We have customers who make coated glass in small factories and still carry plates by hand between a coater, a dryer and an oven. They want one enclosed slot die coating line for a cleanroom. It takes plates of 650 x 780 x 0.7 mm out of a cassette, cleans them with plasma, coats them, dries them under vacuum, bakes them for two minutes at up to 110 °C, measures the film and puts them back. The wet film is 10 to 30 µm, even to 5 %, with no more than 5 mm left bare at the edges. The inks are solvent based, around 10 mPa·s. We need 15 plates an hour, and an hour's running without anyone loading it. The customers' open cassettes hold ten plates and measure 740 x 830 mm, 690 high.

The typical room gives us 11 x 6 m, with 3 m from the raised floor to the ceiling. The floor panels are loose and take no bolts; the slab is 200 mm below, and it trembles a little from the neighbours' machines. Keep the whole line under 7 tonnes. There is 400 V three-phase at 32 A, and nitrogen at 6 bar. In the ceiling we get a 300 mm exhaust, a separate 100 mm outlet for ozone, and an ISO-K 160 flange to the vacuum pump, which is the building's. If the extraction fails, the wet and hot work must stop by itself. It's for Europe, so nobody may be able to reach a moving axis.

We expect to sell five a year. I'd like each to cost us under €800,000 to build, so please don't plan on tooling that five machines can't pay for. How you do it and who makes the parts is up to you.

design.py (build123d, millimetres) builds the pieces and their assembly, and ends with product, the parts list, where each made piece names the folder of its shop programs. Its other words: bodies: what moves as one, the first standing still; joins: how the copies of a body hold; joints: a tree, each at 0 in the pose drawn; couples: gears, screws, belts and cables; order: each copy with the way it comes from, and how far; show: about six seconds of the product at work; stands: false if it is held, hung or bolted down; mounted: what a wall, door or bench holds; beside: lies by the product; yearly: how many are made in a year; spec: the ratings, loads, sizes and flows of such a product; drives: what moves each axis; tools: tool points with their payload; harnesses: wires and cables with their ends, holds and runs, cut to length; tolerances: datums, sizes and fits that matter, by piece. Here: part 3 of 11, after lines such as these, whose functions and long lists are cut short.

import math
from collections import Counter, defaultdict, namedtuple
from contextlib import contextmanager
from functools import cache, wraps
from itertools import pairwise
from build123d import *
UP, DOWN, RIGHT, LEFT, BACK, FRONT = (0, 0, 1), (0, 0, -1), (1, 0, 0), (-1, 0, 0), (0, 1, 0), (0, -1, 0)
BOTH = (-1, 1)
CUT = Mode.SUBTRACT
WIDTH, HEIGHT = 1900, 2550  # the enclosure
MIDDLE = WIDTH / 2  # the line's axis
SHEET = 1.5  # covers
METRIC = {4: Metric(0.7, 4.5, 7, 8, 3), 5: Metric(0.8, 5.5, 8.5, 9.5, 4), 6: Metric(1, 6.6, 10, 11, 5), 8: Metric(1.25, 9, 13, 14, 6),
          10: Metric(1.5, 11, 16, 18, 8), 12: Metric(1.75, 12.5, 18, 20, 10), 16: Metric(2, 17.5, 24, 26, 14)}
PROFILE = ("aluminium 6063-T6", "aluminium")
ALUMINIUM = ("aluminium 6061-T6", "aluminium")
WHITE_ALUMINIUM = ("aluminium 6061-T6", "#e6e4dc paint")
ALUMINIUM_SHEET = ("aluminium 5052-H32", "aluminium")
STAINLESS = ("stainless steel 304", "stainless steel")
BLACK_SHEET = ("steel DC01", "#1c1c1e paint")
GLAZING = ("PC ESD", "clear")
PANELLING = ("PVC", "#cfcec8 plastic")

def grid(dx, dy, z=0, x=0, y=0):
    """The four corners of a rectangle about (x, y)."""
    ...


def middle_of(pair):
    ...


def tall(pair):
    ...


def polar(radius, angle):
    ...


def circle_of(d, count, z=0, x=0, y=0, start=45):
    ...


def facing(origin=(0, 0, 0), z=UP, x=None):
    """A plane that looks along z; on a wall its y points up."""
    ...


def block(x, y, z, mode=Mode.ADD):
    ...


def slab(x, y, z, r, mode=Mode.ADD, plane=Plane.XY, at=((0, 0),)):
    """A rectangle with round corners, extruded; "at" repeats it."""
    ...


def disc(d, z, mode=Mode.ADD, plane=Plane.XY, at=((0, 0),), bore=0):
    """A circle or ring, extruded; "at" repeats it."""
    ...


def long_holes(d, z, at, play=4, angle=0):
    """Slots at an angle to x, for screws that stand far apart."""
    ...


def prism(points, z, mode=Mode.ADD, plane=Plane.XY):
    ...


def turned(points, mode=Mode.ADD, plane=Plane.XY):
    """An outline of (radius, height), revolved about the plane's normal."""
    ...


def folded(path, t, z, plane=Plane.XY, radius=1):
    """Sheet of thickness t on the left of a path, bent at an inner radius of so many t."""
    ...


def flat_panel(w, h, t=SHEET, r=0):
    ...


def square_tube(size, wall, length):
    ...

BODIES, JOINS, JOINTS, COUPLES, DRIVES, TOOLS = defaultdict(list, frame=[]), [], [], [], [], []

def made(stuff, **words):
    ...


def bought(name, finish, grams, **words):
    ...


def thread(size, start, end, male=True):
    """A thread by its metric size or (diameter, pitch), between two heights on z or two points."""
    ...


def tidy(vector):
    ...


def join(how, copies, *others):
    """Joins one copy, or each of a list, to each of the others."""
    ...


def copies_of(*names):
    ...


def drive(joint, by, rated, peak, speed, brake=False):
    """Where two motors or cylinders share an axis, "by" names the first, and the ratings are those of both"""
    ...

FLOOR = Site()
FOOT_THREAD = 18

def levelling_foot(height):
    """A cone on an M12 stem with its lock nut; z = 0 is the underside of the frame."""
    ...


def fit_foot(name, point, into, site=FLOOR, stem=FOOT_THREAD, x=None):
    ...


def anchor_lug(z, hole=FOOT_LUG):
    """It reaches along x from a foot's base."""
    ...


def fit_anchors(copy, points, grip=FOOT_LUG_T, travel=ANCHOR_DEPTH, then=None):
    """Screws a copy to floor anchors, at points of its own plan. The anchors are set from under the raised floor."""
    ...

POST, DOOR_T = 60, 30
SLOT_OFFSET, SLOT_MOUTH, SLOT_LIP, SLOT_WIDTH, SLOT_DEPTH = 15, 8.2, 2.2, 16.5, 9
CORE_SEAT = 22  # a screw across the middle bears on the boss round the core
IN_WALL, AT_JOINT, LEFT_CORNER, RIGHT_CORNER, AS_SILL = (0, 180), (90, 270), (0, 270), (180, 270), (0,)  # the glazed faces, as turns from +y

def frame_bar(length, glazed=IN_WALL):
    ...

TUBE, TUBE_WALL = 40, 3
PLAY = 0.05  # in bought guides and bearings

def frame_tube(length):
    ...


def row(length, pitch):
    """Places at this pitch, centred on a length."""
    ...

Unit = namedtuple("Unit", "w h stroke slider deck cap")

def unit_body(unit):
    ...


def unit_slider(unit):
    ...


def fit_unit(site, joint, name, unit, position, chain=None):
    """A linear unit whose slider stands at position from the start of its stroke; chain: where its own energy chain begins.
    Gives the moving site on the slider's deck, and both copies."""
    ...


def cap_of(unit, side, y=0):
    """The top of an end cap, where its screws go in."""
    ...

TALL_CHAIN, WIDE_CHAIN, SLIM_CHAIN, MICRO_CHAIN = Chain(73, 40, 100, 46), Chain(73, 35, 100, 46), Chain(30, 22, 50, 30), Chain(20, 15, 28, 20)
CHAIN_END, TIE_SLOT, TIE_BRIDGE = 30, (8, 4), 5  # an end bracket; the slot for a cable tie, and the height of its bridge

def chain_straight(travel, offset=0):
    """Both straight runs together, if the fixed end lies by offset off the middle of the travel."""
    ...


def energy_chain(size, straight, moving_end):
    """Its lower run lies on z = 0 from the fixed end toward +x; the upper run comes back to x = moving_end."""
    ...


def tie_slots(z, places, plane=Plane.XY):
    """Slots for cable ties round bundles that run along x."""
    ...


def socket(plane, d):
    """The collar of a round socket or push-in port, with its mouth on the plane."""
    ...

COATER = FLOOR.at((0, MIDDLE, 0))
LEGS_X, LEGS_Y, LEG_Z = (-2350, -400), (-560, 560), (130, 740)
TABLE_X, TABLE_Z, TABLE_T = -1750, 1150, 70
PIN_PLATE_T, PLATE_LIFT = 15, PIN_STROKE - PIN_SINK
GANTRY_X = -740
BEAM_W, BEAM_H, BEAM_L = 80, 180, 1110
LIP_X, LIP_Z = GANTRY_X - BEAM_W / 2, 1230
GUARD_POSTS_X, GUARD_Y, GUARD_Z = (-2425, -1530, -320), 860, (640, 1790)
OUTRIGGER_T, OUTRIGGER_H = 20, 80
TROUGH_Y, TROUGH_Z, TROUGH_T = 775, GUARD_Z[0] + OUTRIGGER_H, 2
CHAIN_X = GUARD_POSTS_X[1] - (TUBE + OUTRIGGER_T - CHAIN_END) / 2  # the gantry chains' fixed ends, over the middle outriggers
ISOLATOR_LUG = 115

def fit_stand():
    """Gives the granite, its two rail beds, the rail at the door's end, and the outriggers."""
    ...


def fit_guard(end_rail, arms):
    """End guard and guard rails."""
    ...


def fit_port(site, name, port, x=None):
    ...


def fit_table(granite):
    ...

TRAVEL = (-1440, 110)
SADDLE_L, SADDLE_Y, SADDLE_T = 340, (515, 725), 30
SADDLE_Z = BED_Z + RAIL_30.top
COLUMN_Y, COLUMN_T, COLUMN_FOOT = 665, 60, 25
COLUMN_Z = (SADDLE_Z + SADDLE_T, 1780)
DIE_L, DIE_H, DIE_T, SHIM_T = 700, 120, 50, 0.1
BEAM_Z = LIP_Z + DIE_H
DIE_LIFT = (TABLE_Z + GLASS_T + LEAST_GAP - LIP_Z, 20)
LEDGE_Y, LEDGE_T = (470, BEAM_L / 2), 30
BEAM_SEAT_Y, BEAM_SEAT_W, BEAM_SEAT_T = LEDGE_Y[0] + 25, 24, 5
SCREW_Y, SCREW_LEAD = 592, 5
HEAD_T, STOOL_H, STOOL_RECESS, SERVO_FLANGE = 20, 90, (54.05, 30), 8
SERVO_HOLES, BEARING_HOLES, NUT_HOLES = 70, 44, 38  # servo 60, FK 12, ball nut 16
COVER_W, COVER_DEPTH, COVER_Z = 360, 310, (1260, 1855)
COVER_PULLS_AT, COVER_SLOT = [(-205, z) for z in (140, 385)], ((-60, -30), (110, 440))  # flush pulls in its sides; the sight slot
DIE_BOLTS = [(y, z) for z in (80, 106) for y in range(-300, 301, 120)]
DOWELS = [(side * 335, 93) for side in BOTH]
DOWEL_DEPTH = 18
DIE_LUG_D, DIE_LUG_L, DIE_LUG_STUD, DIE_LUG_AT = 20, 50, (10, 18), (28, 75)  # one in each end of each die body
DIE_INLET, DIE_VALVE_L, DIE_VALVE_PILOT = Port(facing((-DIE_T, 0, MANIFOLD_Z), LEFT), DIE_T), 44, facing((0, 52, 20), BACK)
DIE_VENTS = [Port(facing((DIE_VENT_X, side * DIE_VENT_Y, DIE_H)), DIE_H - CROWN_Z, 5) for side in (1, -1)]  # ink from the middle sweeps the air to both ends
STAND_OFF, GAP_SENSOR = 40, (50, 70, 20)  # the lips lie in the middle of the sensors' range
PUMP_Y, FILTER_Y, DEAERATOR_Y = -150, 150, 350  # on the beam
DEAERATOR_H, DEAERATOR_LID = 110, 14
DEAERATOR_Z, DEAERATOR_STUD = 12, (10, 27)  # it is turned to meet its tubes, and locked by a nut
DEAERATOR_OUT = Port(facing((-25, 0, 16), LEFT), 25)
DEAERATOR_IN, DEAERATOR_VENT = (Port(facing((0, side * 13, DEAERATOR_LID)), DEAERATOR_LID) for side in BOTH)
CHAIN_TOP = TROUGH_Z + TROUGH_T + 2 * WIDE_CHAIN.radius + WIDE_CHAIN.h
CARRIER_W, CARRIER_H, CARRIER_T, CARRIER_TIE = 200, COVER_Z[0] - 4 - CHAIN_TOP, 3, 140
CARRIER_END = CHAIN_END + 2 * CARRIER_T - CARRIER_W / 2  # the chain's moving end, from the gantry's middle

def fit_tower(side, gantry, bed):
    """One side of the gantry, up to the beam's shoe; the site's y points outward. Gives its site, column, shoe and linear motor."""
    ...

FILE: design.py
def fit_lift_drive(number, tower, column, shoe):
    """Ball screw, bearing unit, coupling and servo on one column. Gives the servo."""
    rotor = tower.joint(f"lift screw {number}", "hinge", (0, SCREW_Y, COLUMN_Z[1]), UP).at((0, SCREW_Y, COLUMN_Z[1] + HEAD_T))
    head, seat = rotor.at(body=tower.body), tower.at((0, SCREW_Y, BEAM_Z + BEAM_H), body="die lift")
    screw, nut = rotor.copy("Lift screw"), seat.copy("Lift nut")
    seat.step([screw, nut])
    seat.screws("M5x20", circle_of(NUT_HOLES, 4, 10), UP, nut, shoe, 10)
    plate = head.put("Column head", (0, 0, -HEAD_T))
    head.screws("M10x30", [(end * 25, COLUMN_Y + COLUMN_T / 2 - SCREW_Y, 0) for end in BOTH], UP, plate, column, HEAD_T, 10)
    head.screws("M4x20", circle_of(BEARING_HOLES, 4, 10), UP, head.put("Screw bearing"), plate, 10)
    rotor.put("Lock nut", (0, 0, 10))
    coupling = rotor.put("Coupling", (0, 0, 21))
    head.put("Motor stool")
    servo = [head.copy("Servo case", (0, 0, STOOL_H), x=tower.way(RIGHT)), rotor.copy("Servo rotor", (0, 0, STOOL_H))]
    head.step(servo)
    head.screws("M5x110", circle_of(SERVO_HOLES, 4, STOOL_H + SERVO_FLANGE), UP, servo[0], plate, STOOL_H + SERVO_FLANGE)
    join("clamp", coupling, screw, servo[1])
    COUPLES.append({"follows": rotor.body, "drive": "die lift", "ratio": -360 / SCREW_LEAD, "between": [screw, nut], "unit": True})
    return servo


def fit_die(site):
    """Gives the fixed body."""
    fixed = site.put("Fixed die body")
    join("press", site.put_all("Dowel", [(15, y, z) for y, z in DOWELS], LEFT), fixed)
    shim, front = site.put("Die shim", way=LEFT), site.at((-SHIM_T, 0, 0))
    manifold = front.put("Manifold die body", way=LEFT)
    front.screws("M8x70", [(-DIE_T, y, z) for y, z in DIE_BOLTS], LEFT, [manifold, shim], fixed, DIE_T + SHIM_T, 9)
    front.tap(manifold, [(-DIE_T, side * 120, 93) for side in BOTH], RIGHT, 10, DIE_T)  # for the jack screws that part the halves
    for half, body, hand in ((site, fixed, 1), (front, manifold, -1)):
        for side in BOTH:
            end = half.at((hand * DIE_LUG_AT[0], side * DIE_L / 2, DIE_LUG_AT[1]), (0, side, 0))
            lug, = end.studs("Die lug", [(0, 0, 0)], UP, body, *DIE_LUG_STUD)
            end.hole(lug, (DIE_LUG_D / 2, 0, DIE_LUG_L - 10), LEFT, 6, DIE_LUG_D)  # for a tommy bar, or a pin that keeps a sling on
    fit_port(front, "Die valve", DIE_INLET)
    for port in DIE_VENTS:
        fit_port(front, "Vent valve", port)
    for side in BOTH:
        face = site.at((DIE_T, side * 240, STAND_OFF + GAP_SENSOR[1] / 2), RIGHT)
        face.screws("M5x20", [(end * 16, 0, GAP_SENSOR[2]) for end in BOTH], UP, face.put("Gap sensor"), fixed, GAP_SENSOR[2], 10)
    return fixed


def fit_dosing(site, beam):
    """Before each plate the pump drives the deaerator's gas out of its vent against the shut die valve; that valve opens only while the pump doses or bleeds the die."""
    units = []
    for name, y, reach in (("Dosing pump", PUMP_Y, 76), ("Ink filter", FILTER_Y, 46)):
        units.append(site.put(name, (0, y, 0)))
        site.screws("M6x20", [(0, y + end * reach, 8) for end in BOTH], UP, units[-1], beam, 8)
    cup, lid = site.at((0, DEAERATOR_Y, DEAERATOR_Z)), site.at((0, DEAERATOR_Y, DEAERATOR_Z + DEAERATOR_H))
    cup.tap(beam, [(0, 0, -DEAERATOR_Z)], DOWN, DEAERATOR_STUD[0], DEAERATOR_STUD[1] - DEAERATOR_Z, listed=True)
    with cup.group("deaerator"):
        join("weld", cup.put("Deaerator cup"), lid.put("Deaerator lid"))
        cup.put("Nut", (0, 0, -DEAERATOR_Z), way=DOWN, travel=30)
        ends = [fit_port(lid, "Line fitting", DEAERATOR_IN), fit_port(cup, "Line fitting", DEAERATOR_OUT)]
        fit_port(lid, "Vent valve", DEAERATOR_VENT, LEFT)
    join("crimp", site.put("Pump line"), *units)  # all three tubes are gripped by the ferrules of screwed fittings, and come apart
    join("crimp", site.put("Filter line"), units[1], ends[0])
    join("crimp", site.put("Die line", way=LEFT), ends[1], "Die valve-1")


def fit_carriers(towers, outriggers):
    """Trough, energy chain and arm on both sides of the gantry."""
    troughs, bar = [], 0.1 * WIDE_CHAIN.h
    floors = [COATER.at((0, side * TROUGH_Y, TROUGH_Z + TROUGH_T)) for side in BOTH]
    for side, floor in zip(BOTH, floors):
        troughs.append(floor.put("Carrier trough", (middle_of(LEGS_X), 0, -TROUGH_T), way=(0, side, 0)))
        floor.screws("B6x12", [(GUARD_POSTS_X[0] + (TUBE + OUTRIGGER_T) / 2, 0, 0)], UP, troughs[-1], outriggers[GUARD_POSTS_X[0], side][1], TROUGH_T)
    chains = COATER.put("Gantry chain", (CHAIN_X, 0, TROUGH_Z + TROUGH_T), x=LEFT)
    for side, floor, trough, (tower, column, *_) in zip(BOTH, floors, troughs, towers):
        floor.screws("B6x12", [(CHAIN_X - CHAIN_END / 2, 0, bar)], UP, [chains, trough], outriggers[GUARD_POSTS_X[1], side][1], bar + TROUGH_T, then=(40, 0, 0))
        face = tower.at((0, SADDLE_Y[1], CHAIN_TOP))
        arm = face.put("Carrier arm", way=BACK)
        face.screws("B6x12", [(0, CARRIER_T, CARRIER_H - z) for z in (18, 146)], BACK, arm, column, CARRIER_T)
        face.screws("B5x10", [(side * (CARRIER_END - CHAIN_END / 2), TROUGH_Y - SADDLE_Y[1], -bar)], DOWN, chains, arm, bar, then=(side * 40, 0, 0))


def fit_coater():
    granite, beds, end_rail, outriggers = fit_stand()
    fit_table(granite)
    gantry = COATER.joint("gantry", "slide", (GANTRY_X, 0, SADDLE_Z), RIGHT, TRAVEL, flexes="Gantry chain-1").at((GANTRY_X, 0, 0))
    lift = gantry.joint("die lift", "slide", (0, 0, BEAM_Z), UP, DIE_LIFT).at((0, 0, BEAM_Z))
    towers = [fit_tower(side, gantry, bed) for side, bed in zip(BOTH, beds)]
    seats = [lift.put("Beam seat", (0, side * BEAM_SEAT_Y, -BEAM_SEAT_T), x=(side, 0, 0)) for side in BOTH]
    with lift.group("beam and die", UP, 700):
        die = fit_die(lift.at((-BEAM_W / 2, 0, -DIE_H)))
        dowels = [((DIE_T - BEAM_W) / 2, side * 120, 0) for side in BOTH]
        lift.dowels(dowels, die, DOWEL_DEPTH)
        beam = lift.put("Die beam")
        lift.dowel_holes(dowels, beam, DOWEL_DEPTH)
        lift.screws("M12x60", [((DIE_T - BEAM_W) / 2, y, BEAM_H) for y in (-270, -40, 40, 270)], UP, beam, die, BEAM_H, 140)
        fit_dosing(lift.at((0, 0, BEAM_H)), beam)
    for side, seat, (_, _, shoe, _) in zip(BOTH, seats, towers):
        lift.screws("M12x60", [(end * 22, side * BEAM_SEAT_Y, -BEAM_SEAT_T - LEDGE_T) for end in BOTH], DOWN, [shoe, seat], beam, BEAM_SEAT_T + LEDGE_T)
    servos = [fit_lift_drive(k + 1, *tower[:3]) for k, tower in enumerate(towers)]
    drive("gantry", towers[0][3], 600, 1500, 200)  # both linear motors
    drive("die lift", servos[0], 2800, 8000, 50, brake=True)  # both servos, 2 x 1.27 N m on a lead of 5; each is trimmed alone to level the die
    TOOLS.append({"on": die, "at": COATER.point((LIP_X, 0, LIP_Z)), "payload_kg": 0.3})

    fit_carriers(towers, outriggers)
    tower, column, *_ = towers[0]
    back = tower.at((0, SADDLE_Y[1], COVER_Z[0]))
    with back.group("tower cover", BACK, 400):
        cover = back.put("Tower cover")
        join("weld", back.put("Tower skirt", way=DOWN), cover)
        for side in BOTH:
            join("snap", back.put_all("Flush pull", [(side * COVER_W / 2, *p) for p in COVER_PULLS_AT], (side, 0, 0), travel=25), cover)
    back.screws("B6x12", [(end * 75, SHEET, z) for end in BOTH for z in (40, 330)], BACK, cover, column, SHEET)
    for isolator in copies_of("Isolator"):
        fit_anchors(isolator, [(ISOLATOR_LUG, 0)], then=(300, 0, 0))
    fit_guard(end_rail, outriggers)
    work = COATER.at((TABLE_X, 0, TABLE_Z)).joint("plate", "slide", (0, 0, 0), UP, (0, PLATE_LIFT), loose=True)  # it lies on the table, and the pins lift it
    work.put("Glass plate")


# ---------------------------------------------------------------- transfer robot

TRACK, HOIST = Unit(380, 150, 4000, 520, 40, 40), Unit(120, 70, 800, 200, 20, 40)
TRACK_X, TRACK_POSITION = -5150, 2300
SLEEPERS_X, ANCHOR_Y, SLEEPER_T = row(TRACK.stroke + TRACK.slider, 870), TRACK.w / 2 + 55, 20
ROBOT_SWING, ARM_SWING = (-90, 180), 90
TURNTABLE_T = 60
MAST, MAST_WALL, MAST_Y, MAST_H = 160, 10, 560, 1220
HOIST_Z, HOIST_POSITION = 610, 185  # the lift unit's middle above the turntable
BRACKET_T, BRACKET_W = 20, 180
BRACKET_TUBE, BRACKET_WALL, BRACKET_TUBE_Y = 80, 8, 45  # under the shelf: it takes the arm's moment in torsion
BRACKET_Y = MAST_Y - MAST / 2 - HOIST.h - HOIST.deck
LINK, FOLD_ANGLE = 600, 112  # both arms, and their angle off the reach when folded
UPPER_ARM_W, UPPER_ARM_T, FOREARM_W, FOREARM_T, FORK_T = 150, 60, 136, 50, 10
ARM_FLOOR_T, ARM_FLOOR_LAP, HAND_HOLE = 4, 6, 44  # the plate that closes an arm to a box
ARM_POCKET, ARM_POCKET_W, ARM_SKIN, POCKET_R, WIRE_HOLE = (90, LINK - 90), 116, 6, 16, 20
ARM_CHANNELS, CHANNEL_W, CHANNEL_DEPTH, CHANNEL_R = ((-6, 135), (LINK - 110, LINK + 6)), 16, 20, 6

FORK_REACH, TINE_Y, TINE_W = 550, 230, 50  # from the wrist to the plate's middle; a third tine lies between the two
CUP_H, CUP_SPAN = 4, 440  # on six pads so spaced, the whole plate is flat within 1.5 and stays off the tines
VACUUM_X, VACUUM_GROOVE, FOIL_W, FOIL_T = 90, (5, 3), 20, 0.2  # the fork's groove, and the foil that shuts it
TRACK_ANCHORS = [(x, side * ANCHOR_Y) for x in SLEEPERS_X for side in BOTH]
TRACK_CHAIN = (150, -340, 5)  # fixed ends, on their units
HOIST_CHAIN = (0, 90 + 2 * SLIM_CHAIN.radius + SLIM_CHAIN.h, 20)
TRACK_CHAIN_TOP = TRACK_CHAIN[2] + 2 * TALL_CHAIN.radius + TALL_CHAIN.h
PLUG_BOX = ((-260, -180), (-390, 12), (TRACK_CHAIN_TOP + 2, 318))  # on the track's slider
DECK_WAY, DECK_CLIP = (-220, -58), (-150, -45, TRACK.h - 10)
HOIST_SOCKET, HOIST_TIES = facing((660, 46, 40), BACK), (-440, -20, 240, 510)
TURNTABLE_TIE, SHELF_TIE, ARM_TIE, TIE_SPAN, TIE_DRILL = (0, 220), (-64, 250), (LINK / 2 + 30, 0), 22, 6
SHELF_WAY, ARM_WAY = (-64, 170), (LINK - 165, 0)  # for the plugs of shoulder, elbow and wrist

# Rotary actuators: case, height over the output, circles of the foot and the output, their screws, hollow shaft
Rotary = namedtuple("Rotary", "d h foot output screw bore")
BASE_DRIVE, SHOULDER_DRIVE, ARM_DRIVE = Rotary(250, 140, 280, 130, "M10x30", 45), Rotary(130, 80, 146, 62, "M6x20", 27), Rotary(100, 60, 116, 48, "M6x20", 20)


def rotary_foot(size):
    return 16 if size.d > 200 else 8


def rotary_outline(size, grow=0):
    """The output flange with the race of its cross roller bearing."""
    r, low = 0.34 * size.d + grow, size.h - 34 - grow
    return [(0, low), (r + 6, low), (r + 6, size.h - 16 + grow), (r, size.h - 16 + grow), (r, size.h), (0, size.h)]


def rotary_socket(size):
    return facing((-size.d / 2 - 6, 0, 0.42 * size.h), LEFT)


def rotary_case(size):
    rim, foot = size.foot - size.d / 2, rotary_foot(size)
    with BuildPart() as part:
        turned([(size.bore / 2, 0), (rim, 0), (rim, foot), (size.d / 2, foot), (size.d / 2, size.h - 6, 4), (size.bore / 2, size.h - 6)])
        socket(rotary_socket(size), 18)  # M17 hybrid, 630 V, with a leading earth contact
        turned(rotary_outline(size, PLAY), CUT)
    return part.part


def rotary_output(size):
    with BuildPart() as part:
        turned(rotary_outline(size))
        disc(size.bore, (0, size.h), CUT)  # for cables and the vacuum line
    return part.part


TRACK_UNIT = "cleanroom track actuator, stroke 4000: two rails, rack, reducer, buffers, braked servo motor 230 V 1500 W, energy chain and plug box"
HOIST_UNIT = "ball screw actuator 120 x 800, lead 10, with energy chain and braked servo motor 230 V 750 W"
BASE_ACTUATOR = "hollow strain wave servo actuator 40, ratio 100, with brake, 230 V 750 W"
SHOULDER_ACTUATOR = "hollow strain wave servo actuator 25, ratio 100, with brake, 230 V 200 W"
ARM_ACTUATOR = "hollow strain wave servo actuator 20, ratio 50, with brake, 230 V 100 W"


@bought(TRACK_UNIT, "aluminium", 260000)
def make_track_body():
    x, y, z = TRACK_CHAIN
    with BuildPart() as part:
        unit_body(TRACK)
        block(TRACK.stroke + TRACK.slider, TRACK.w - 160, (30, TRACK.h), CUT)
        block(TRACK.stroke + TRACK.slider, (TRACK.w / 2 - 105, TRACK.w / 2 - 80), (TRACK.h - 35, TRACK.h - 10))  # rack
        slab(100, TRACK.w + 180, (0, SLEEPER_T), 8, at=[(x, 0) for x in SLEEPERS_X])
        prism([(y + u, v) for u, v in ((60, 0), (60, 60), (50, 60), (50, z), (-50, z), (-50, 60), (-53, 60), (-53, 0), (-43, 0), (-43, z - 2), (50, z - 2), (50, 0))], TRACK.stroke + TRACK.slider, plane=Plane.YZ)  # the chain's trough
        tie_slots((0, z), [(x - 20 - k * 570, y + side * 20) for k in range(5) for side in BOTH])
    return part.part


@bought(TRACK_UNIT, "#303236 paint", 42000)
def make_track_slider():
    (x, y, _), deck = TRACK_CHAIN, TRACK.h + TRACK.deck
    with BuildPart() as part:
        unit_slider(TRACK)
        disc(60, (TRACK.h - 35, TRACK.h + 1), at=[(-212, TRACK.w / 2 - 135.5)])  # pinion
        slab(86, 86, (TRACK.h + 1, TRACK.h + TRACK.deck + 125), 10, at=[(-212, TRACK.w / 2 - 135.5)])  # motor
        block(*PLUG_BOX)
        block(PLUG_BOX[0], (-215, -175), (deck, PLUG_BOX[2][0]))
        folded([(y - 45, TRACK_CHAIN_TOP), (-205, TRACK_CHAIN_TOP), (-205, deck)], 5, (x - 35, x + CHAIN_END), Plane.YZ)  # the chain's driver
        tie_slots((TRACK_CHAIN_TOP, TRACK_CHAIN_TOP + 5), [(x - 20, y + side * 20) for side in BOTH])
        disc(BASE_DRIVE.bore, (TRACK.h, deck), CUT)
        slab(60, 90, (TRACK.h, deck), 15, CUT, at=[DECK_WAY])
        disc(24, 12, plane=facing(DECK_CLIP, RIGHT), bore=10.6)
    return part.part


@bought(TRACK_UNIT, "#18181a plastic", 2000)
def make_track_chain():
    return energy_chain(TALL_CHAIN, chain_straight(TRACK.stroke), TRACK_POSITION - TRACK.stroke / 2)


@bought(HOIST_UNIT, "#18181a plastic", 250)
def make_hoist_chain():
    return energy_chain(SLIM_CHAIN, chain_straight(HOIST.stroke), HOIST_POSITION - HOIST.stroke / 2)


@bought(HOIST_UNIT, "aluminium", 19000)
def make_hoist_body():
    end = (HOIST.stroke + HOIST.slider) / 2 + HOIST.cap
    with BuildPart() as part:
        unit_body(HOIST)
        slab(78, (1, 79), (end, end + 170), 8, plane=Plane.YZ)  # motor
        socket(HOIST_SOCKET, 18)
        folded([(HOIST_CHAIN[1], 45), (HOIST_CHAIN[1], 2), (HOIST.w / 2, 2)], 2, 2 * end, Plane.YZ)  # the chain's guide
        tie_slots((-HOIST_CHAIN[1] - 2, -HOIST_CHAIN[1]), [(x, HOIST_CHAIN[2] + side * 10) for x in HOIST_TIES for side in BOTH], Plane.XZ)
    return part.part


@bought(HOIST_UNIT, "#303236 paint", 2600)
def make_hoist_slider():
    with BuildPart() as part:
        unit_slider(HOIST)
        inner = HOIST_CHAIN[1] - 2 * SLIM_CHAIN.radius - SLIM_CHAIN.h
        folded([(inner, 4), (inner, 60), (HOIST.w / 2 + 10, 60)], 3, (-35, CHAIN_END), Plane.YZ)  # the chain's driver
        tie_slots((-inner, 3 - inner), [(-20, HOIST_CHAIN[2] + side * 10) for side in BOTH], Plane.XZ)
    return part.part


@bought(BASE_ACTUATOR, "#303236 paint", 17000)
def make_base_drive_case():
    return rotary_case(BASE_DRIVE)


@bought(BASE_ACTUATOR, "steel", 5000)
def make_base_drive_output():
    return rotary_output(BASE_DRIVE)


@bought(SHOULDER_ACTUATOR, "#303236 paint", 3350)
def make_shoulder_drive_case():
    return rotary_case(SHOULDER_DRIVE)


@bought(SHOULDER_ACTUATOR, "steel", 1000)
def make_shoulder_drive_output():
    return rotary_output(SHOULDER_DRIVE)


@bought(ARM_ACTUATOR, "#303236 paint", 1700)
def make_arm_drive_case():
    return rotary_case(ARM_DRIVE)


@bought(ARM_ACTUATOR, "steel", 600)
def make_arm_drive_output():
    return rotary_output(ARM_DRIVE)


def tie_places(place, across):
    """Two holes for a cable tie."""
    return [tidy(Vector(*place) + Vector(across) * side * TIE_SPAN / 2) for side in BOTH]


@made(WHITE_ALUMINIUM)
def make_turntable():
    with BuildPart() as part:
        slab(220, (-110, MAST_Y + MAST / 2 + 20), (0, TURNTABLE_T), 25)
        disc(BASE_DRIVE.bore, (0, TURNTABLE_T), CUT, at=[(0, 0), (0, MAST_Y)])
        slab(56, 40, (0, TURNTABLE_T / 2), POCKET_R, CUT, at=[TURNTABLE_TIE])  # to thread the tie
        disc(TIE_DRILL, (0, TURNTABLE_T), CUT, at=tie_places(TURNTABLE_TIE, RIGHT))
    return part.part


@made(WHITE_ALUMINIUM)
def make_robot_mast():
    return square_tube(MAST, MAST_WALL, MAST_H)


@bought("ribbed end plug for square tube 160 x 10", "#18181a plastic", 190, material="HDPE")
def make_mast_plug():
    inner = MAST - 2 * MAST_WALL
    with BuildPart() as part:
        slab(MAST, MAST, (0, 5), MAST_WALL + 0.5)
        fillet(part.edges().group_by(Axis.Z)[-1], 3)
        slab(inner - 4, inner - 4, (-24, 0), 2)
        for z in (-8, -15, -22):
            slab(inner + 0.06, inner + 0.06, (z, z + 2), 1)  # the ribs as the tube bends them
        slab(inner - 10, inner - 10, (-24, 0), 2, CUT)
    return part.part


@made(WHITE_ALUMINIUM)
def make_bracket_back():
    return flat_panel(HOIST.slider, BRACKET_W, BRACKET_T)


@made(WHITE_ALUMINIUM)
def make_bracket_shelf():
    w = BRACKET_W / 2
    with BuildPart() as part:
        prism([(-w, BRACKET_Y - BRACKET_T), (-w, -w, 50), (w, -w, 50), (w, BRACKET_Y - BRACKET_T)], (-BRACKET_T, 0))
        disc(24, (-BRACKET_T, 0), CUT, at=[(0, 0), SHELF_WAY])
        disc(TIE_DRILL, (-BRACKET_T, 0), CUT, at=tie_places(SHELF_TIE, RIGHT))
    return part.part


@made(WHITE_ALUMINIUM)
def make_bracket_tube():
    return square_tube(BRACKET_TUBE, BRACKET_WALL, BRACKET_Y - BRACKET_T - BRACKET_TUBE_Y)


def arm_link(root, t):
    """An arm with a pocket from below, between its two hubs. The wires come in over the first hub, and leave under the second."""
    with BuildPart() as part:
        with BuildSketch():
            with Locations((LINK / 2, 0)):
                SlotCenterToCenter(LINK, root)
        extrude(amount=t)
        slab(ARM_POCKET, ARM_POCKET_W, (0, t - ARM_SKIN), POCKET_R, CUT)
        slab(ARM_CHANNELS[0], CHANNEL_W, (t - CHANNEL_DEPTH, t), CHANNEL_R, CUT)
        slab(ARM_CHANNELS[1], CHANNEL_W, (0, CHANNEL_DEPTH), CHANNEL_R, CUT)
        disc(WIRE_HOLE, (0, t), CUT, at=[(0, 0), (LINK, 0), ARM_WAY])
        disc(TIE_DRILL, (0, t), CUT, at=tie_places(ARM_TIE, BACK))
    return part.part


@made(WHITE_ALUMINIUM)
def make_upper_arm():
    return arm_link(UPPER_ARM_W, UPPER_ARM_T)


@made(WHITE_ALUMINIUM)
def make_forearm():
    return arm_link(FOREARM_W, FOREARM_T)


@made(WHITE_ALUMINIUM)
def make_arm_floor():
    with BuildPart() as part:
        slab((ARM_POCKET[0] - ARM_FLOOR_LAP, ARM_POCKET[1] + ARM_FLOOR_LAP), ARM_POCKET_W + 2 * ARM_FLOOR_LAP, (-ARM_FLOOR_T, 0), POCKET_R)
        disc(HAND_HOLE, (-ARM_FLOOR_T, 0), CUT, at=[ARM_TIE, ARM_WAY])  # to thread and tie the wires
    return part.part


def vacuum_way(w):
    """Three prongs of this width, from the fork's root to its six pads."""
    tip, r, root = FORK_REACH + (CUP_SPAN + w) / 2 + 4, 0.48 * w, VACUUM_X + w / 2
    half = [(VACUUM_X - w / 2, TINE_Y + w / 2, 30 + w / 2), (tip, TINE_Y + w / 2, r), (tip, TINE_Y - w / 2, r), (root, TINE_Y - w / 2, 30 - w / 2), (root, w / 2, 30 - w / 2), (tip, w / 2, r)]
    return half + [(x, -y, r) for x, y, r in half[::-1]]


@made(("aluminium 7075-T6", "black anodised aluminium"))
def make_fork():
    outer, inner, tip = TINE_Y + TINE_W / 2, TINE_Y - TINE_W / 2, FORK_REACH + 340
    half = [(-50, 50, 20), (70, outer, 20), (tip, outer - 10, 10), (tip, inner + 10, 10), (130, inner, 30), (130, TINE_W / 2, 30), (tip, TINE_W / 2 - 10, 10)]
    with BuildPart() as part:
        prism(half + [(x, -y, r) for x, y, r in half[::-1]], (0, FORK_T))
        disc(WIRE_HOLE, (0, FORK_T), CUT)
        prism(vacuum_way(VACUUM_GROOVE[0]), (0, VACUUM_GROOVE[1]), CUT)
    return part.part


@made(STAINLESS)
def make_fork_foil():
    with BuildPart() as part:
        prism(vacuum_way(FOIL_W), (-FOIL_T, 0))
    return part.part


@bought("flat suction pad 20, conductive PEEK, stud M5", "#b9a582 plastic", 4, threads=[thread(5, 0, -6)])
def make_suction_pad():
    with BuildPart() as part:
        turned([(1, -6), (2.5, -6), (2.5, 0), (7, 0), (10, CUP_H), (8, CUP_H), (6, 2), (1, 2)])
    return part.part


def fit_rotary(site, joint, name, size, into, limits, rating, x=RIGHT):
    """Its socket looks away from x. Gives the moving site on the output flange, and the output."""
    moving = site.joint(joint, "hinge", (0, 0, size.h), UP, limits)
    pair = [site.copy(f"{name} drive case", x=x), moving.copy(f"{name} drive output")]
    site.step(pair)
    site.screws(size.screw, circle_of(size.foot, 4, rotary_foot(size)), UP, pair[0], into, rotary_foot(size))
    drive(joint, pair, *rating)
    return moving.at((0, 0, size.h)), pair[1]


def fit_robot():
    """Its track is levelled on four jack screws, shimmed and anchored to the floor; it does not touch the coater on its isolators."""
    bed = FLOOR.at((TRACK_X, MIDDLE, 0))
    carriage, track = fit_unit(bed, "track", "Track", TRACK, TRACK_POSITION, [TRACK_CHAIN])
    jacks = grid(2 * (SLEEPERS_X[-1] + 30), 2 * ANCHOR_Y, SLEEPER_T)
    bed.tap(track[0], jacks, DOWN, 12, SLEEPER_T, wall=SLEEPER_T)
    bed.put_all("Screw M12x60", [(x, y, 60) for x, y, _ in jacks], travel=50)
    fit_anchors(track[0], TRACK_ANCHORS, SLEEPER_T, 150, (-480, 0, 0))
    drive("track", track, 1200, 3000, 1000, brake=True)
    base, output = fit_rotary(carriage, "robot turn", "Base", BASE_DRIVE, track[1], ROBOT_SWING, (180, 480, 120, True), BACK)
    deck = base.at((0, 0, TURNTABLE_T))
    with base.group("mast"):
        turntable, mast = base.put("Turntable"), deck.put("Robot mast", (0, MAST_Y, 0))
    join("weld", mast, turntable)
    join("press", deck.put("Mast plug", (0, MAST_Y, MAST_H), travel=30), mast)
    deck.screws("M12x60", circle_of(BASE_DRIVE.output, 4), UP, turntable, output, TURNTABLE_T, TURNTABLE_T / 4)
    face = deck.at((0, MAST_Y - MAST / 2, HOIST_Z), FRONT, UP)
    slider, hoist = fit_unit(face, "robot lift", "Hoist", HOIST, HOIST_POSITION, [HOIST_CHAIN, FRONT, RIGHT])
    face.screws("M8x70", [cap_of(HOIST, end, side * 45) for end in BOTH for side in BOTH], UP, hoist[0], mast, cap_of(HOIST, 1)[2], 20)
    drive("robot lift", hoist, 1300, 3600, 250, brake=True)
    seat = deck.at((0, 0, HOIST_Z + HOIST_POSITION + (HOIST.slider - HOIST.stroke) / 2), body="robot lift")
    with slider.group("arm bracket"):
        back, shelf = slider.put("Bracket back"), seat.put("Bracket shelf")
        join("weld", back, shelf)
        join("weld", seat.put("Bracket tube", (0, BRACKET_TUBE_Y, -BRACKET_T - BRACKET_TUBE / 2), BACK, way=DOWN), back, shelf)
    slider.screws("M8x25", grid(120, 116, BRACKET_T), UP, back, hoist[1], BRACKET_T, 8.5)

    site, output = fit_rotary(seat, "shoulder", "Shoulder", SHOULDER_DRIVE, shelf, (0, ARM_SWING), (50, 130, 120, True), FRONT)
    for name, t, size, angle, joint, limits in (("Upper arm", UPPER_ARM_T, SHOULDER_DRIVE, -FOLD_ANGLE, "elbow", (-2 * ARM_SWING, 0)), ("Forearm", FOREARM_T, ARM_DRIVE, 2 * FOLD_ANGLE, "wrist", (0, ARM_SWING))):
        link = site.at(x=(*polar(1, angle), 0))
        with link.group(name.lower()):
            arm = link.put(name)
            join("weld", link.put("Arm floor", way=DOWN), arm)
        site.screws("M6x20", circle_of(size.output, 4, t), UP, arm, output, t, t - 10)
        site, output = fit_rotary(link.at((LINK, 0, t)), joint, "Arm", ARM_DRIVE, arm, limits, (13, 38, 240, True))
    hand = site.at(x=(*polar(1, -FOLD_ANGLE), 0))
    with hand.group("fork"):
        fork = hand.put("Fork")
        join("glue", hand.put("Fork foil", way=DOWN), fork)
    hand.tap(fork, [(VACUUM_X, 0, FORK_T)], DOWN, 5, FORK_T)  # for the hose's nipple
    site.screws("M6x20", circle_of(ARM_DRIVE.output, 4, FORK_T), UP, fork, output, FORK_T)
    hand.studs("Suction pad", [(FORK_REACH + end * CUP_SPAN / 2, k * TINE_Y, FORK_T) for end in BOTH for k in (-1, 0, 1)], UP, fork, 5, 6)
    TOOLS.append({"on": fork, "at": hand.point((FORK_REACH, 0, FORK_T + CUP_H)), "payload_kg": 1.5})


# ---------------------------------------------------------------- enclosure

SILL_Z, HEAD_Z, TOP_Z = 165, 2075, HEIGHT - POST / 2  # centre lines of the rails
UNDERSIDE = SILL_Z - POST / 2
WINDOW_H, PANEL_H = HEAD_Z - SILL_Z - POST, TOP_Z - HEAD_Z - POST
WALLS = (POST / 2, WIDTH - POST / 2)
PANE_T, PANE_BITE = 8, 7  # panes stand in the outer slots, with 4 to grow in
TONGUE_T, TONGUE_W = 7.5, 10  # their rims are routed to fit the slot, whatever the sheet's thickness
COATER_BAY, ROBOT_BAY = (-2960, 0), (-8960, -2960)  # the two sections
LATCH_POST_X, HINGE_POST_X, WINDOW_POST_X, MULLION_X = -2475, -1270, -660, -1200
BRIDGE_X, BRIDGE_Z = -7676, 1500  # carries the plasma head and the ellipsometer
PORT_POSTS_X = (-6422, -5372, -4322, -3260)
BAY_LATCH_X = PORT_POSTS_X[0]  # the robot bay's service door, in the back wall
BAY_HINGE_X = BAY_LATCH_X + HINGE_POST_X - LATCH_POST_X
DRYER_POSTS_X = (BAY_LATCH_X, BAY_HINGE_X, -4130)
BACK_STOP_Z = 1340
ROBOT_MULLIONS_X = (-6825, -4720)
JAMBS_Y = (200, WIDTH - 200)
DROPS_X, DROP_END_Z, DROP_D = (-1113, -909), 415, 150  # the two exhaust drops, and where they pass the wall
ROOF_T = 2
FILTER_L, FILTER_W, FILTER_H = 1170, 570, 190
ROOF_FILTERS = [(side * (FILTER_L / 2 + POST), 0) for side in BOTH]
ROOF_BEARER_Y = (FILTER_W + TUBE) / 2 + 3  # two on each sheet, over three beams
FILTER_LUGS, FILTER_LUG_T = [(side * 400, side * ROOF_BEARER_Y) for side in BOTH], 3
ROOF_VENT, ROOF_VENT_D = (-4560, 400), 100
DUCT_LIP, DUCT_LIP_T = 6, 3  # the outward lip at a duct's end, under its band
PLASMA_SPIGOT = (400, 50, 60)  # the head's exhaust, beside the filters: along the bridge, above it, and off its face
PLASMA_MANIFOLD = ((-340, PLASMA_SPIGOT[0] + 60), (-40, 10), (5, 115))  # its end under the spigot takes a flow switch
PLASMA_VENT = (BRIDGE_X + POST / 2 + PLASMA_SPIGOT[2], MIDDLE + PLASMA_SPIGOT[0])
TRUNKING_W, TRUNKING_H = 40, 60
ROOF_TRUNKING, LONG_TRUNKING = 1760, 2400
CABLE_BOX_X, CABLE_BOX_L, CABLE_BOX_H = -2225, 890, 95
STRAP_PITCH = 415
ROOF_CLIPS_X, CLIP_T = [-5405 + k * 220 for k in (-1, 0, 1)], 1
SKATES = 80  # a section is lifted so far, for its feet to pass the floor trunking


def clear(a, b):
    """The opening between two members on these centre lines."""
    return abs(a - b) - POST


def posts_of(bay):
    return bay[0] + POST / 2, bay[1] - POST / 2


def pane(w, h=WINDOW_H):
    w, h = w + 2 * PANE_BITE, h + 2 * PANE_BITE
    with BuildPart() as part:
        block(w, h, (0, TONGUE_T))
        block(w - 2 * TONGUE_W, h - 2 * TONGUE_W, (TONGUE_T, PANE_T))
    return part.part


@made(PROFILE)
def make_corner_post_left():
    return frame_bar(HEIGHT - UNDERSIDE, LEFT_CORNER)


@made(PROFILE)
def make_corner_post_right():
    return frame_bar(HEIGHT - UNDERSIDE, RIGHT_CORNER)


@made(PROFILE)
def make_joint_post_left():
    return frame_bar(HEIGHT - UNDERSIDE, AT_JOINT)


@made(PROFILE)
def make_joint_post_right():
    return frame_bar(HEIGHT - UNDERSIDE, AT_JOINT)


@made(PROFILE)
def make_window_post():
    return frame_bar(WINDOW_H)


@made(PROFILE)
def make_hinge_post():
    return frame_bar(WINDOW_H)


@made(PROFILE)
def make_latch_post():
    return frame_bar(WINDOW_H)


@made(PROFILE)
def make_near_jamb():
    return frame_bar(WINDOW_H + POST)


@made(PROFILE)
def make_far_jamb():
    return frame_bar(WINDOW_H + POST)


@made(PROFILE)
def make_end_post():
    return frame_bar(clear(SILL_Z, TOP_Z))


@made(PROFILE)
def make_mullion():
    return frame_bar(PANEL_H)


@made(PROFILE)
def make_coater_sill():
    return frame_bar(clear(*posts_of(COATER_BAY)), AS_SILL)


@made(PROFILE)
def make_coater_head_rail():
    return frame_bar(clear(*posts_of(COATER_BAY)))


@made(PROFILE)
def make_coater_top_rail():
    return frame_bar(clear(*posts_of(COATER_BAY)))


@made(PROFILE)
def make_bay_sill():
    return frame_bar(clear(*posts_of(ROBOT_BAY)), AS_SILL)


@made(PROFILE)
def make_bay_head_rail():
    return frame_bar(clear(*posts_of(ROBOT_BAY)))


@made(PROFILE)
def make_bay_top_rail():
    return frame_bar(clear(*posts_of(ROBOT_BAY)))


@made(PROFILE)
def make_cross_rail():
    return frame_bar(clear(*WALLS))


@made(PROFILE)
def make_door_lintel():
    return frame_bar(clear(*WALLS))


@made(PROFILE)
def make_short_sill():
    return frame_bar(clear(WALLS[0], JAMBS_Y[0]))


@made(GLAZING)
def make_corner_pane():
    return pane(clear(WINDOW_POST_X, posts_of(COATER_BAY)[1]))


@made(GLAZING)
def make_middle_pane():
    return pane(clear(HINGE_POST_X, WINDOW_POST_X))


@made(GLAZING)
def make_latch_pane():
    return pane(clear(posts_of(COATER_BAY)[0], LATCH_POST_X))


@made(GLAZING)
def make_narrow_pane():
    return pane(clear(PORT_POSTS_X[-1], posts_of(ROBOT_BAY)[1]))


@made(GLAZING)
def make_back_pane():
    return pane(clear(*DRYER_POSTS_X[1:]))


@made(GLAZING)
def make_bridge_pane():
    return pane(clear(posts_of(ROBOT_BAY)[0], BRIDGE_X))


@made(GLAZING)
def make_end_wall_pane():
    return pane(clear(WALLS[0], MIDDLE), clear(SILL_Z, TOP_Z))


@made(GLAZING)
def make_jamb_pane():
    return pane(clear(WALLS[0], JAMBS_Y[0]))


@made(PANELLING)
def make_corner_panel():
    return pane(clear(MULLION_X, posts_of(COATER_BAY)[1]), PANEL_H)


@made(PANELLING)
def make_long_panel():
    return pane(clear(posts_of(COATER_BAY)[0], MULLION_X), PANEL_H)


@made(PANELLING)
def make_robot_bay_panel():
    return pane(clear(*ROBOT_MULLIONS_X), PANEL_H)


@made(PANELLING)
def make_lintel_panel():
    return pane(clear(WALLS[0], MIDDLE), PANEL_H)


@made(GLAZING)
def make_duct_pane():
    centre = (middle_of((HINGE_POST_X, WINDOW_POST_X)), middle_of((SILL_Z, HEAD_Z)) + PANE_BITE - SLOT_DEPTH)
    with BuildPart() as part:
        add(make_middle_pane())
        disc(DROP_D + 20, (0, PANE_T), CUT, at=[(x - centre[0], DROP_END_Z - centre[1]) for x in DROPS_X])
    return part.part


ROOF_SPANS = {"Coater roof": COATER_BAY, "Vented roof": (middle_of(ROBOT_BAY), ROBOT_BAY[1]), "End roof": (ROBOT_BAY[0], middle_of(ROBOT_BAY))}


def roof_edges(bay):
    """A sheet's ends, from the beam under its middle: each seam lies on the middle of a beam."""
    return [x + POST / 2 * (ROBOT_BAY[0] < x < COATER_BAY[1]) - side - middle_of(bay) for side, x in zip(BOTH, bay)]


def roof_sheet(bay):
    with BuildPart() as part:
        slab(roof_edges(bay), WIDTH - 2, (0, ROOF_T), 3)
        slab(FILTER_L - 60, FILTER_W - 60, (0, ROOF_T), 10, CUT, at=ROOF_FILTERS)
        for x, y in (ROOF_VENT, PLASMA_VENT):
            if bay[0] < x < bay[1]:
                disc(ROOF_VENT_D + 1, (0, ROOF_T), CUT, at=[(x - middle_of(bay), y - MIDDLE)])
    return part.part


@made(ALUMINIUM_SHEET)
def make_coater_roof():
    return roof_sheet(ROOF_SPANS["Coater roof"])


@made(ALUMINIUM_SHEET)
def make_vented_roof():
    return roof_sheet(ROOF_SPANS["Vented roof"])


@made(ALUMINIUM_SHEET)
def make_end_roof():
    return roof_sheet(ROOF_SPANS["End roof"])


@made(ALUMINIUM)
def make_coater_roof_bearer():
    return frame_tube(tall(roof_edges(ROOF_SPANS["Coater roof"])))


@made(ALUMINIUM)
def make_long_roof_bearer():
    return frame_tube(tall(roof_edges(ROOF_SPANS["Vented roof"])))


@bought("atmospheric plasma head 700, with its generator (remote start, two-channel enable) and extraction manifold, 230 V 1500 W", "stainless steel", 15000)
def make_plasma_head():
    mouth = facing(PLASMA_SPIGOT, BACK)
    with BuildPart() as part:
        block(500, (-100, 25), (0, 8))
        prism([(-40, 0), (-40, 110), (-150, 110), (-190, 75), (-190, 35), (-150, 0)], 740, plane=Plane.YZ)
        block(700, (-190, -184), (52, 58), CUT)
        block(*PLASMA_MANIFOLD)
        block(400, (-25, 10), (8, 115), CUT)  # room for the screws
        disc(ROOF_VENT_D, (-45, 0), plane=mouth)
        disc(ROOF_VENT_D + 2 * DUCT_LIP, (-DUCT_LIP_T, 0), plane=mouth)
        disc(ROOF_VENT_D - 2, (-85, 0), CUT, mouth)
    return part.part


@bought("in-line ellipsometer head with source and detector, 24 V 60 W", "#2b3f66 paint", 7000)
def make_ellipsometer():
    with BuildPart() as part:
        prism([(-240, 25), (-240, -100), (-90, -160), (90, -160), (240, -100), (240, 25)], (0, 8))
        for side in BOTH:
            barrel = facing((0, -200, 36), (*polar(1, 90 + side * 65), 0))
            disc(60, (110, 290), plane=barrel)
            disc(30, (70, 110), plane=barrel)
    return part.part


@bought("levelling foot M12 x 150, base 64 with anchor lug", "stainless steel", 300, threads=[thread(12, 0, FOOT_THREAD)])
def make_tall_foot():
    with BuildPart() as part:
        add(levelling_foot(UNDERSIDE))
        anchor_lug(-UNDERSIDE)  # turned inward
    return part.part


@bought("fan filter unit 1170 x 570 with seat gasket and two hold-down lugs, U15, 230 V 150 W", "aluminium", 21000)
def make_roof_filter():
    with BuildPart() as part:
        slab(FILTER_L, FILTER_W, (0, FILTER_H - 15), 4)
        slab(FILTER_L - 70, FILTER_W - 70, (0, 5), 0, CUT)
        disc(340, (FILTER_H - 15, FILTER_H), bore=320)
        disc(320, (FILTER_H - 60, FILTER_H - 15), CUT, bore=110)
        slab(330, 4, (FILTER_H - 15, FILTER_H - 2), 0, at=[(0, y) for y in (-30, 0, 30)])
        for x, y in FILTER_LUGS:
            slab(40, TUBE + 10, (TUBE, TUBE + FILTER_LUG_T), 0, at=[(x, y - math.copysign(10, y))])
        block((400, 520), 90, (FILTER_H - 15, FILTER_H))
    return part.part


LAMP_SCREWS = [(0, side * 585) for side in BOTH]


@bought("yellow LED batten 1200, 24 V 20 W", "#fff3b0 plastic", 900)
def make_lamp():
    with BuildPart() as part:
        block(40, 1200, (0, 8))
        prism([(-18, 8), (18, 8), (18, 40, 14), (-18, 40, 14)], 1130, plane=Plane.XZ)
        long_holes(METRIC[5].clear, (0, 8), LAMP_SCREWS, angle=90)
    return part.part


TRUNKING_SCREWS = [(side * 800, 0, 2) for side in BOTH]


def trunking(length):
    with BuildPart() as part:
        block(length, TRUNKING_W, (0, TRUNKING_H))
        block(length, TRUNKING_W - 4, (2, TRUNKING_H - 2), CUT)
        with Locations((0, 0, TRUNKING_H / 2 + 2)), GridLocations(25, 0, length // 25 - 1, 1):
            Box(10, TRUNKING_W + 2, TRUNKING_H - 20, mode=CUT)
        for d, z in ((METRIC[5].clear, 0), (METRIC[6].bore, 2)):
            long_holes(d, (z, TRUNKING_H), TRUNKING_SCREWS)
    return part.part


@bought("slotted trunking 40 x 60 with lid, 1760 long", "#8f9190 plastic", 800, material="PVC")
def make_roof_trunking():
    return trunking(ROOF_TRUNKING)


@bought("slotted trunking 40 x 60 with lid, 2400 long", "#8f9190 plastic", 1100, material="PVC")
def make_long_trunking():
    return trunking(LONG_TRUNKING)


@made(BLACK_SHEET)
def make_cable_box():
    with BuildPart() as part:
        folded([(200, 0), (200, CABLE_BOX_H), (0, CABLE_BOX_H), (0, 0)], 2, CABLE_BOX_L, Plane.YZ)
    return part.part


@made(STAINLESS)
def make_strap():
    return flat_panel(45, 100, 2, 3)


@made(STAINLESS)
def make_roof_clip():
    """Hooks over the roof's edge."""
    with BuildPart() as part:
        folded([(0, -POST), (0, ROOF_T), (8, ROOF_T)], CLIP_T, 20, Plane.YZ)
    return part.part


@bought("fan speed controller for six filter units, 230 V", "#1c1c1e paint", 6000)
def make_fan_controller():
    with BuildPart() as part:
        block(440, (-28, 20), (0, 3))
        slab(390, (-28, 110), (3, 230), 4)
        disc(22, (28, 36), plane=Plane.XZ, at=[(0, 110), (0, 170)])
    return part.part


@bought("key switch in a box 90 x 100, 24 V", "#c9c7bd plastic", 250)
def make_key_box():
    with BuildPart() as part:
        slab(90, 100, (0, 50), 5)
        disc(32, (50, 58))
        prism([(-12, -9), (-9, -12), (12, 9), (9, 12)], (58, 74))
    return part.part


PENDANT = "teach pendant with emergency stop, in its wall cradle, 24 V"
PENDANT_FACE, PENDANT_STOP = Plane((10, 0, 95), x_dir=UP, z_dir=(*polar(1, 160), 0)), (0, 95)


@bought(PENDANT, "#8a8b8c plastic", 1600)
def make_pendant():
    with BuildPart() as part:
        block(40, (-170, 170), (0, 5))
        prism([(-100, 5), (100, 5), (100, 45), (-100, 5.5)], 40, plane=Plane.YZ)
        slab(170, 250, (-40, 0), 18, plane=PENDANT_FACE)
        slab(130, (-100, 65), (-2, 0), 3, CUT, PENDANT_FACE)
        add(make_pendant_stop(), mode=CUT)
    return part.part


@bought(PENDANT, "#c8201a plastic", 30)
def make_pendant_stop():
    with BuildPart() as part:
        for d, z in ((26, (-20, -3)), (16, (-3, 12)), (34, (12, 26))):
            disc(d, z, plane=PENDANT_FACE, at=[PENDANT_STOP])
    return part.part


def butt_screw(point, head, through, into):
    """An M12 through a member into the middle core of the one that butts on it; point is on the first one's centre line."""
    FLOOR.screws("M12x60", [Vector(point) + Vector(head) * POST / 2], head, through, into, POST, CORE_SEAT, then=(0, 100 if point[1] <= MIDDLE else -100, 0) if head == DOWN else None)


def cross_screws(x, y, z, through, into):
    """Two M8 into opposite corner cores, which pass the M12 of the rail at right angles."""
    side = 1 if y > MIDDLE else -1
    FLOOR.screws("M8x70", [(x + k * side * SLOT_OFFSET, y + side * POST / 2, z + k * SLOT_OFFSET) for k in BOTH], (0, side, 0), through, into, POST, 9)


def fit_pane(name, x, y, z, out, below):
    """Slides a pane down the outer slots until it stands in the rail below; (x, y, z) is the middle of its opening."""
    join("rests", FLOOR.put(name, Vector(x, y, z + PANE_BITE - SLOT_DEPTH) + Vector(out) * (SLOT_OFFSET - TONGUE_T / 2), out, way=UP, travel=HEIGHT), below)


def fit_wall(bay, y, rails, posts, panes, mullions, panels, feet=()):
    """One long wall of a section. Gives its members by role, and its posts by their x."""
    out, ends, wall = (FRONT if y < MIDDLE else BACK), posts_of(bay), {}
    for x, inward in zip(ends, (RIGHT, LEFT)):
        kind = "Corner" if x in (posts_of(ROBOT_BAY)[0], posts_of(COATER_BAY)[1]) else "Joint"
        wall[x] = FLOOR.copy(f"{kind} post {'left' if (inward == RIGHT) == (out == FRONT) else 'right'}", (x, y, UNDERSIDE), x=inward)

    def fit_rail(role, name, z):
        wall[role] = FLOOR.put(name, (ends[0] + POST / 2, y, z), RIGHT, BACK if role == "sill" else FRONT, way=UP, travel=HEIGHT)
        if role == "sill":
            FLOOR.step([wall[x] for x in ends])
        for x, head in zip(ends, (LEFT, RIGHT)):
            butt_screw((x, y, z), head, wall[x], wall[role])

    fit_rail("sill", rails[0], SILL_Z)
    for below, above, rail, z0, z1, uprights, fills in (("sill", "head", rails[1], SILL_Z, HEAD_Z, posts, panes), ("head", "top", rails[2], HEAD_Z, TOP_Z, mullions, panels)):
        for x, name in uprights.items():
            wall[x] = FLOOR.put(name, (x, y, z0 + POST / 2), x=out)
            butt_screw((x, y, z0), DOWN, wall[below], wall[x])
        for name, opening in zip(fills, pairwise([ends[0], *uprights, ends[1]])):
            if name:
                fit_pane(name, middle_of(opening), y, middle_of((z0, z1)), out, wall[below])
        fit_rail(above, rail, z1)
        for x in uprights:
            butt_screw((x, y, z1), UP, wall[above], wall[x])
    for x in (ends[0], *feet):
        fit_foot("Tall foot", (x, y, UNDERSIDE), wall.get(x, wall["sill"]), x=(0, MIDDLE - y, 0))
    return wall


def fit_cross_rail(name, x, z, walls, turn=LEFT):
    rail = FLOOR.put(name, (x, POST, z), BACK, turn, way=UP, travel=HEIGHT)
    for y, wall, out in zip(WALLS, walls, (FRONT, BACK)):
        if x in wall and z != BRIDGE_Z:
            cross_screws(x, y, z, wall[x], rail)
        else:
            butt_screw((x, y, z), out, wall.get(x, wall["top"]), rail)
    return rail


def fit_far_end(walls):
    """Gives the post between its two panes"""
    x = posts_of(ROBOT_BAY)[0]
    sill = fit_cross_rail("Cross rail", x, SILL_Z, walls)
    post = FLOOR.put("End post", (x, MIDDLE, SILL_Z + POST / 2))
    butt_screw((x, MIDDLE, SILL_Z), DOWN, sill, post)
    for y in WALLS:
        fit_pane("End wall pane", x, middle_of((y, MIDDLE)), middle_of((SILL_Z, TOP_Z)), LEFT, sill)
    return post


def fit_door_end(walls):
    """The end wall round the folding door. Gives the jambs and the lintel."""
    x, jambs = posts_of(COATER_BAY)[1], []
    for wall, y, jamb_y, inward, name in zip(walls, WALLS, JAMBS_Y, (BACK, FRONT), ("Near jamb", "Far jamb")):
        sill = FLOOR.put("Short sill", (x, y + inward[1] * POST / 2, SILL_Z), inward)
        cross_screws(x, y, SILL_Z, wall[x], sill)
        jambs.append(FLOOR.put(name, (x, jamb_y, UNDERSIDE)))
        butt_screw((x, jamb_y, SILL_Z), inward, jambs[-1], sill)
        fit_foot("Tall foot", (x, jamb_y, UNDERSIDE), jambs[-1], x=LEFT)
        fit_pane("Jamb pane", x, middle_of((y, jamb_y)), middle_of((SILL_Z, HEAD_Z)), RIGHT, sill)
    lintel = fit_cross_rail("Door lintel", x, HEAD_Z, walls)
    for jamb, y in zip(jambs, JAMBS_Y):
        butt_screw((x, y, HEAD_Z), UP, lintel, jamb)
    mullion = FLOOR.put("Mullion", (x, MIDDLE, HEAD_Z + POST / 2))
    butt_screw((x, MIDDLE, HEAD_Z), DOWN, lintel, mullion)
    for y in WALLS:
        fit_pane("Lintel panel", x, middle_of((y, MIDDLE)), middle_of((HEAD_Z, TOP_Z)), RIGHT, lintel)
    top = fit_cross_rail("Cross rail", x, TOP_Z, walls, RIGHT)
    butt_screw((x, MIDDLE, TOP_Z), UP, top, mullion)
    return jambs, lintel

def fit_roof(name, walls, post=None):
    """A beam under the sheet's far end, and another under its middle, with a lamp; the end bay stays dark for the ellipsometer."""
    bay = ROOF_SPANS[name]
    site = FLOOR.at((middle_of(bay), MIDDLE, HEIGHT))
    beams = [fit_cross_rail("Cross rail", x, TOP_Z, walls, RIGHT) for x in (posts_of(bay)[0], middle_of(bay))]
    if post:
        butt_screw((posts_of(bay)[0], MIDDLE, TOP_Z), UP, beams[0], post)
    else:
        site.put("Lamp", (0, 0, -POST), DOWN)
        site.screws("M5x20", [(*p, -POST - 8) for p in LAMP_SCREWS], DOWN, [], beams[1], 8)
    return site


def fit_roof_sheet(name, site, walls):
    """Screwed along the back; the trunking's screws hold its front edge. Two bearers carry the filters' weight to the beams."""
    with site.group(name.lower()):
        sheet = site.put(name)
        bearers = site.put_all("Coater roof bearer" if name == "Coater roof" else "Long roof bearer",
                               [(roof_edges(ROOF_SPANS[name])[1], side * ROOF_BEARER_Y, ROOF_T + TUBE / 2) for side in BOTH], LEFT, way=UP)
        join("weld", bearers, sheet)
    site.screws("B5x10", [(side * 1200, WALLS[1] - MIDDLE, ROOF_T) for side in BOTH], UP, sheet, walls[1]["top"], ROOF_T)
    for place in ROOF_FILTERS:
        seat = site.at((*place, ROOF_T))
        unit = seat.put("Roof filter", travel=100)
        for lug, bearer in zip(FILTER_LUGS, bearers):
            seat.screws("B6x12", [(*lug, TUBE + FILTER_LUG_T)], UP, unit, bearer, FILTER_LUG_T)
    return sheet
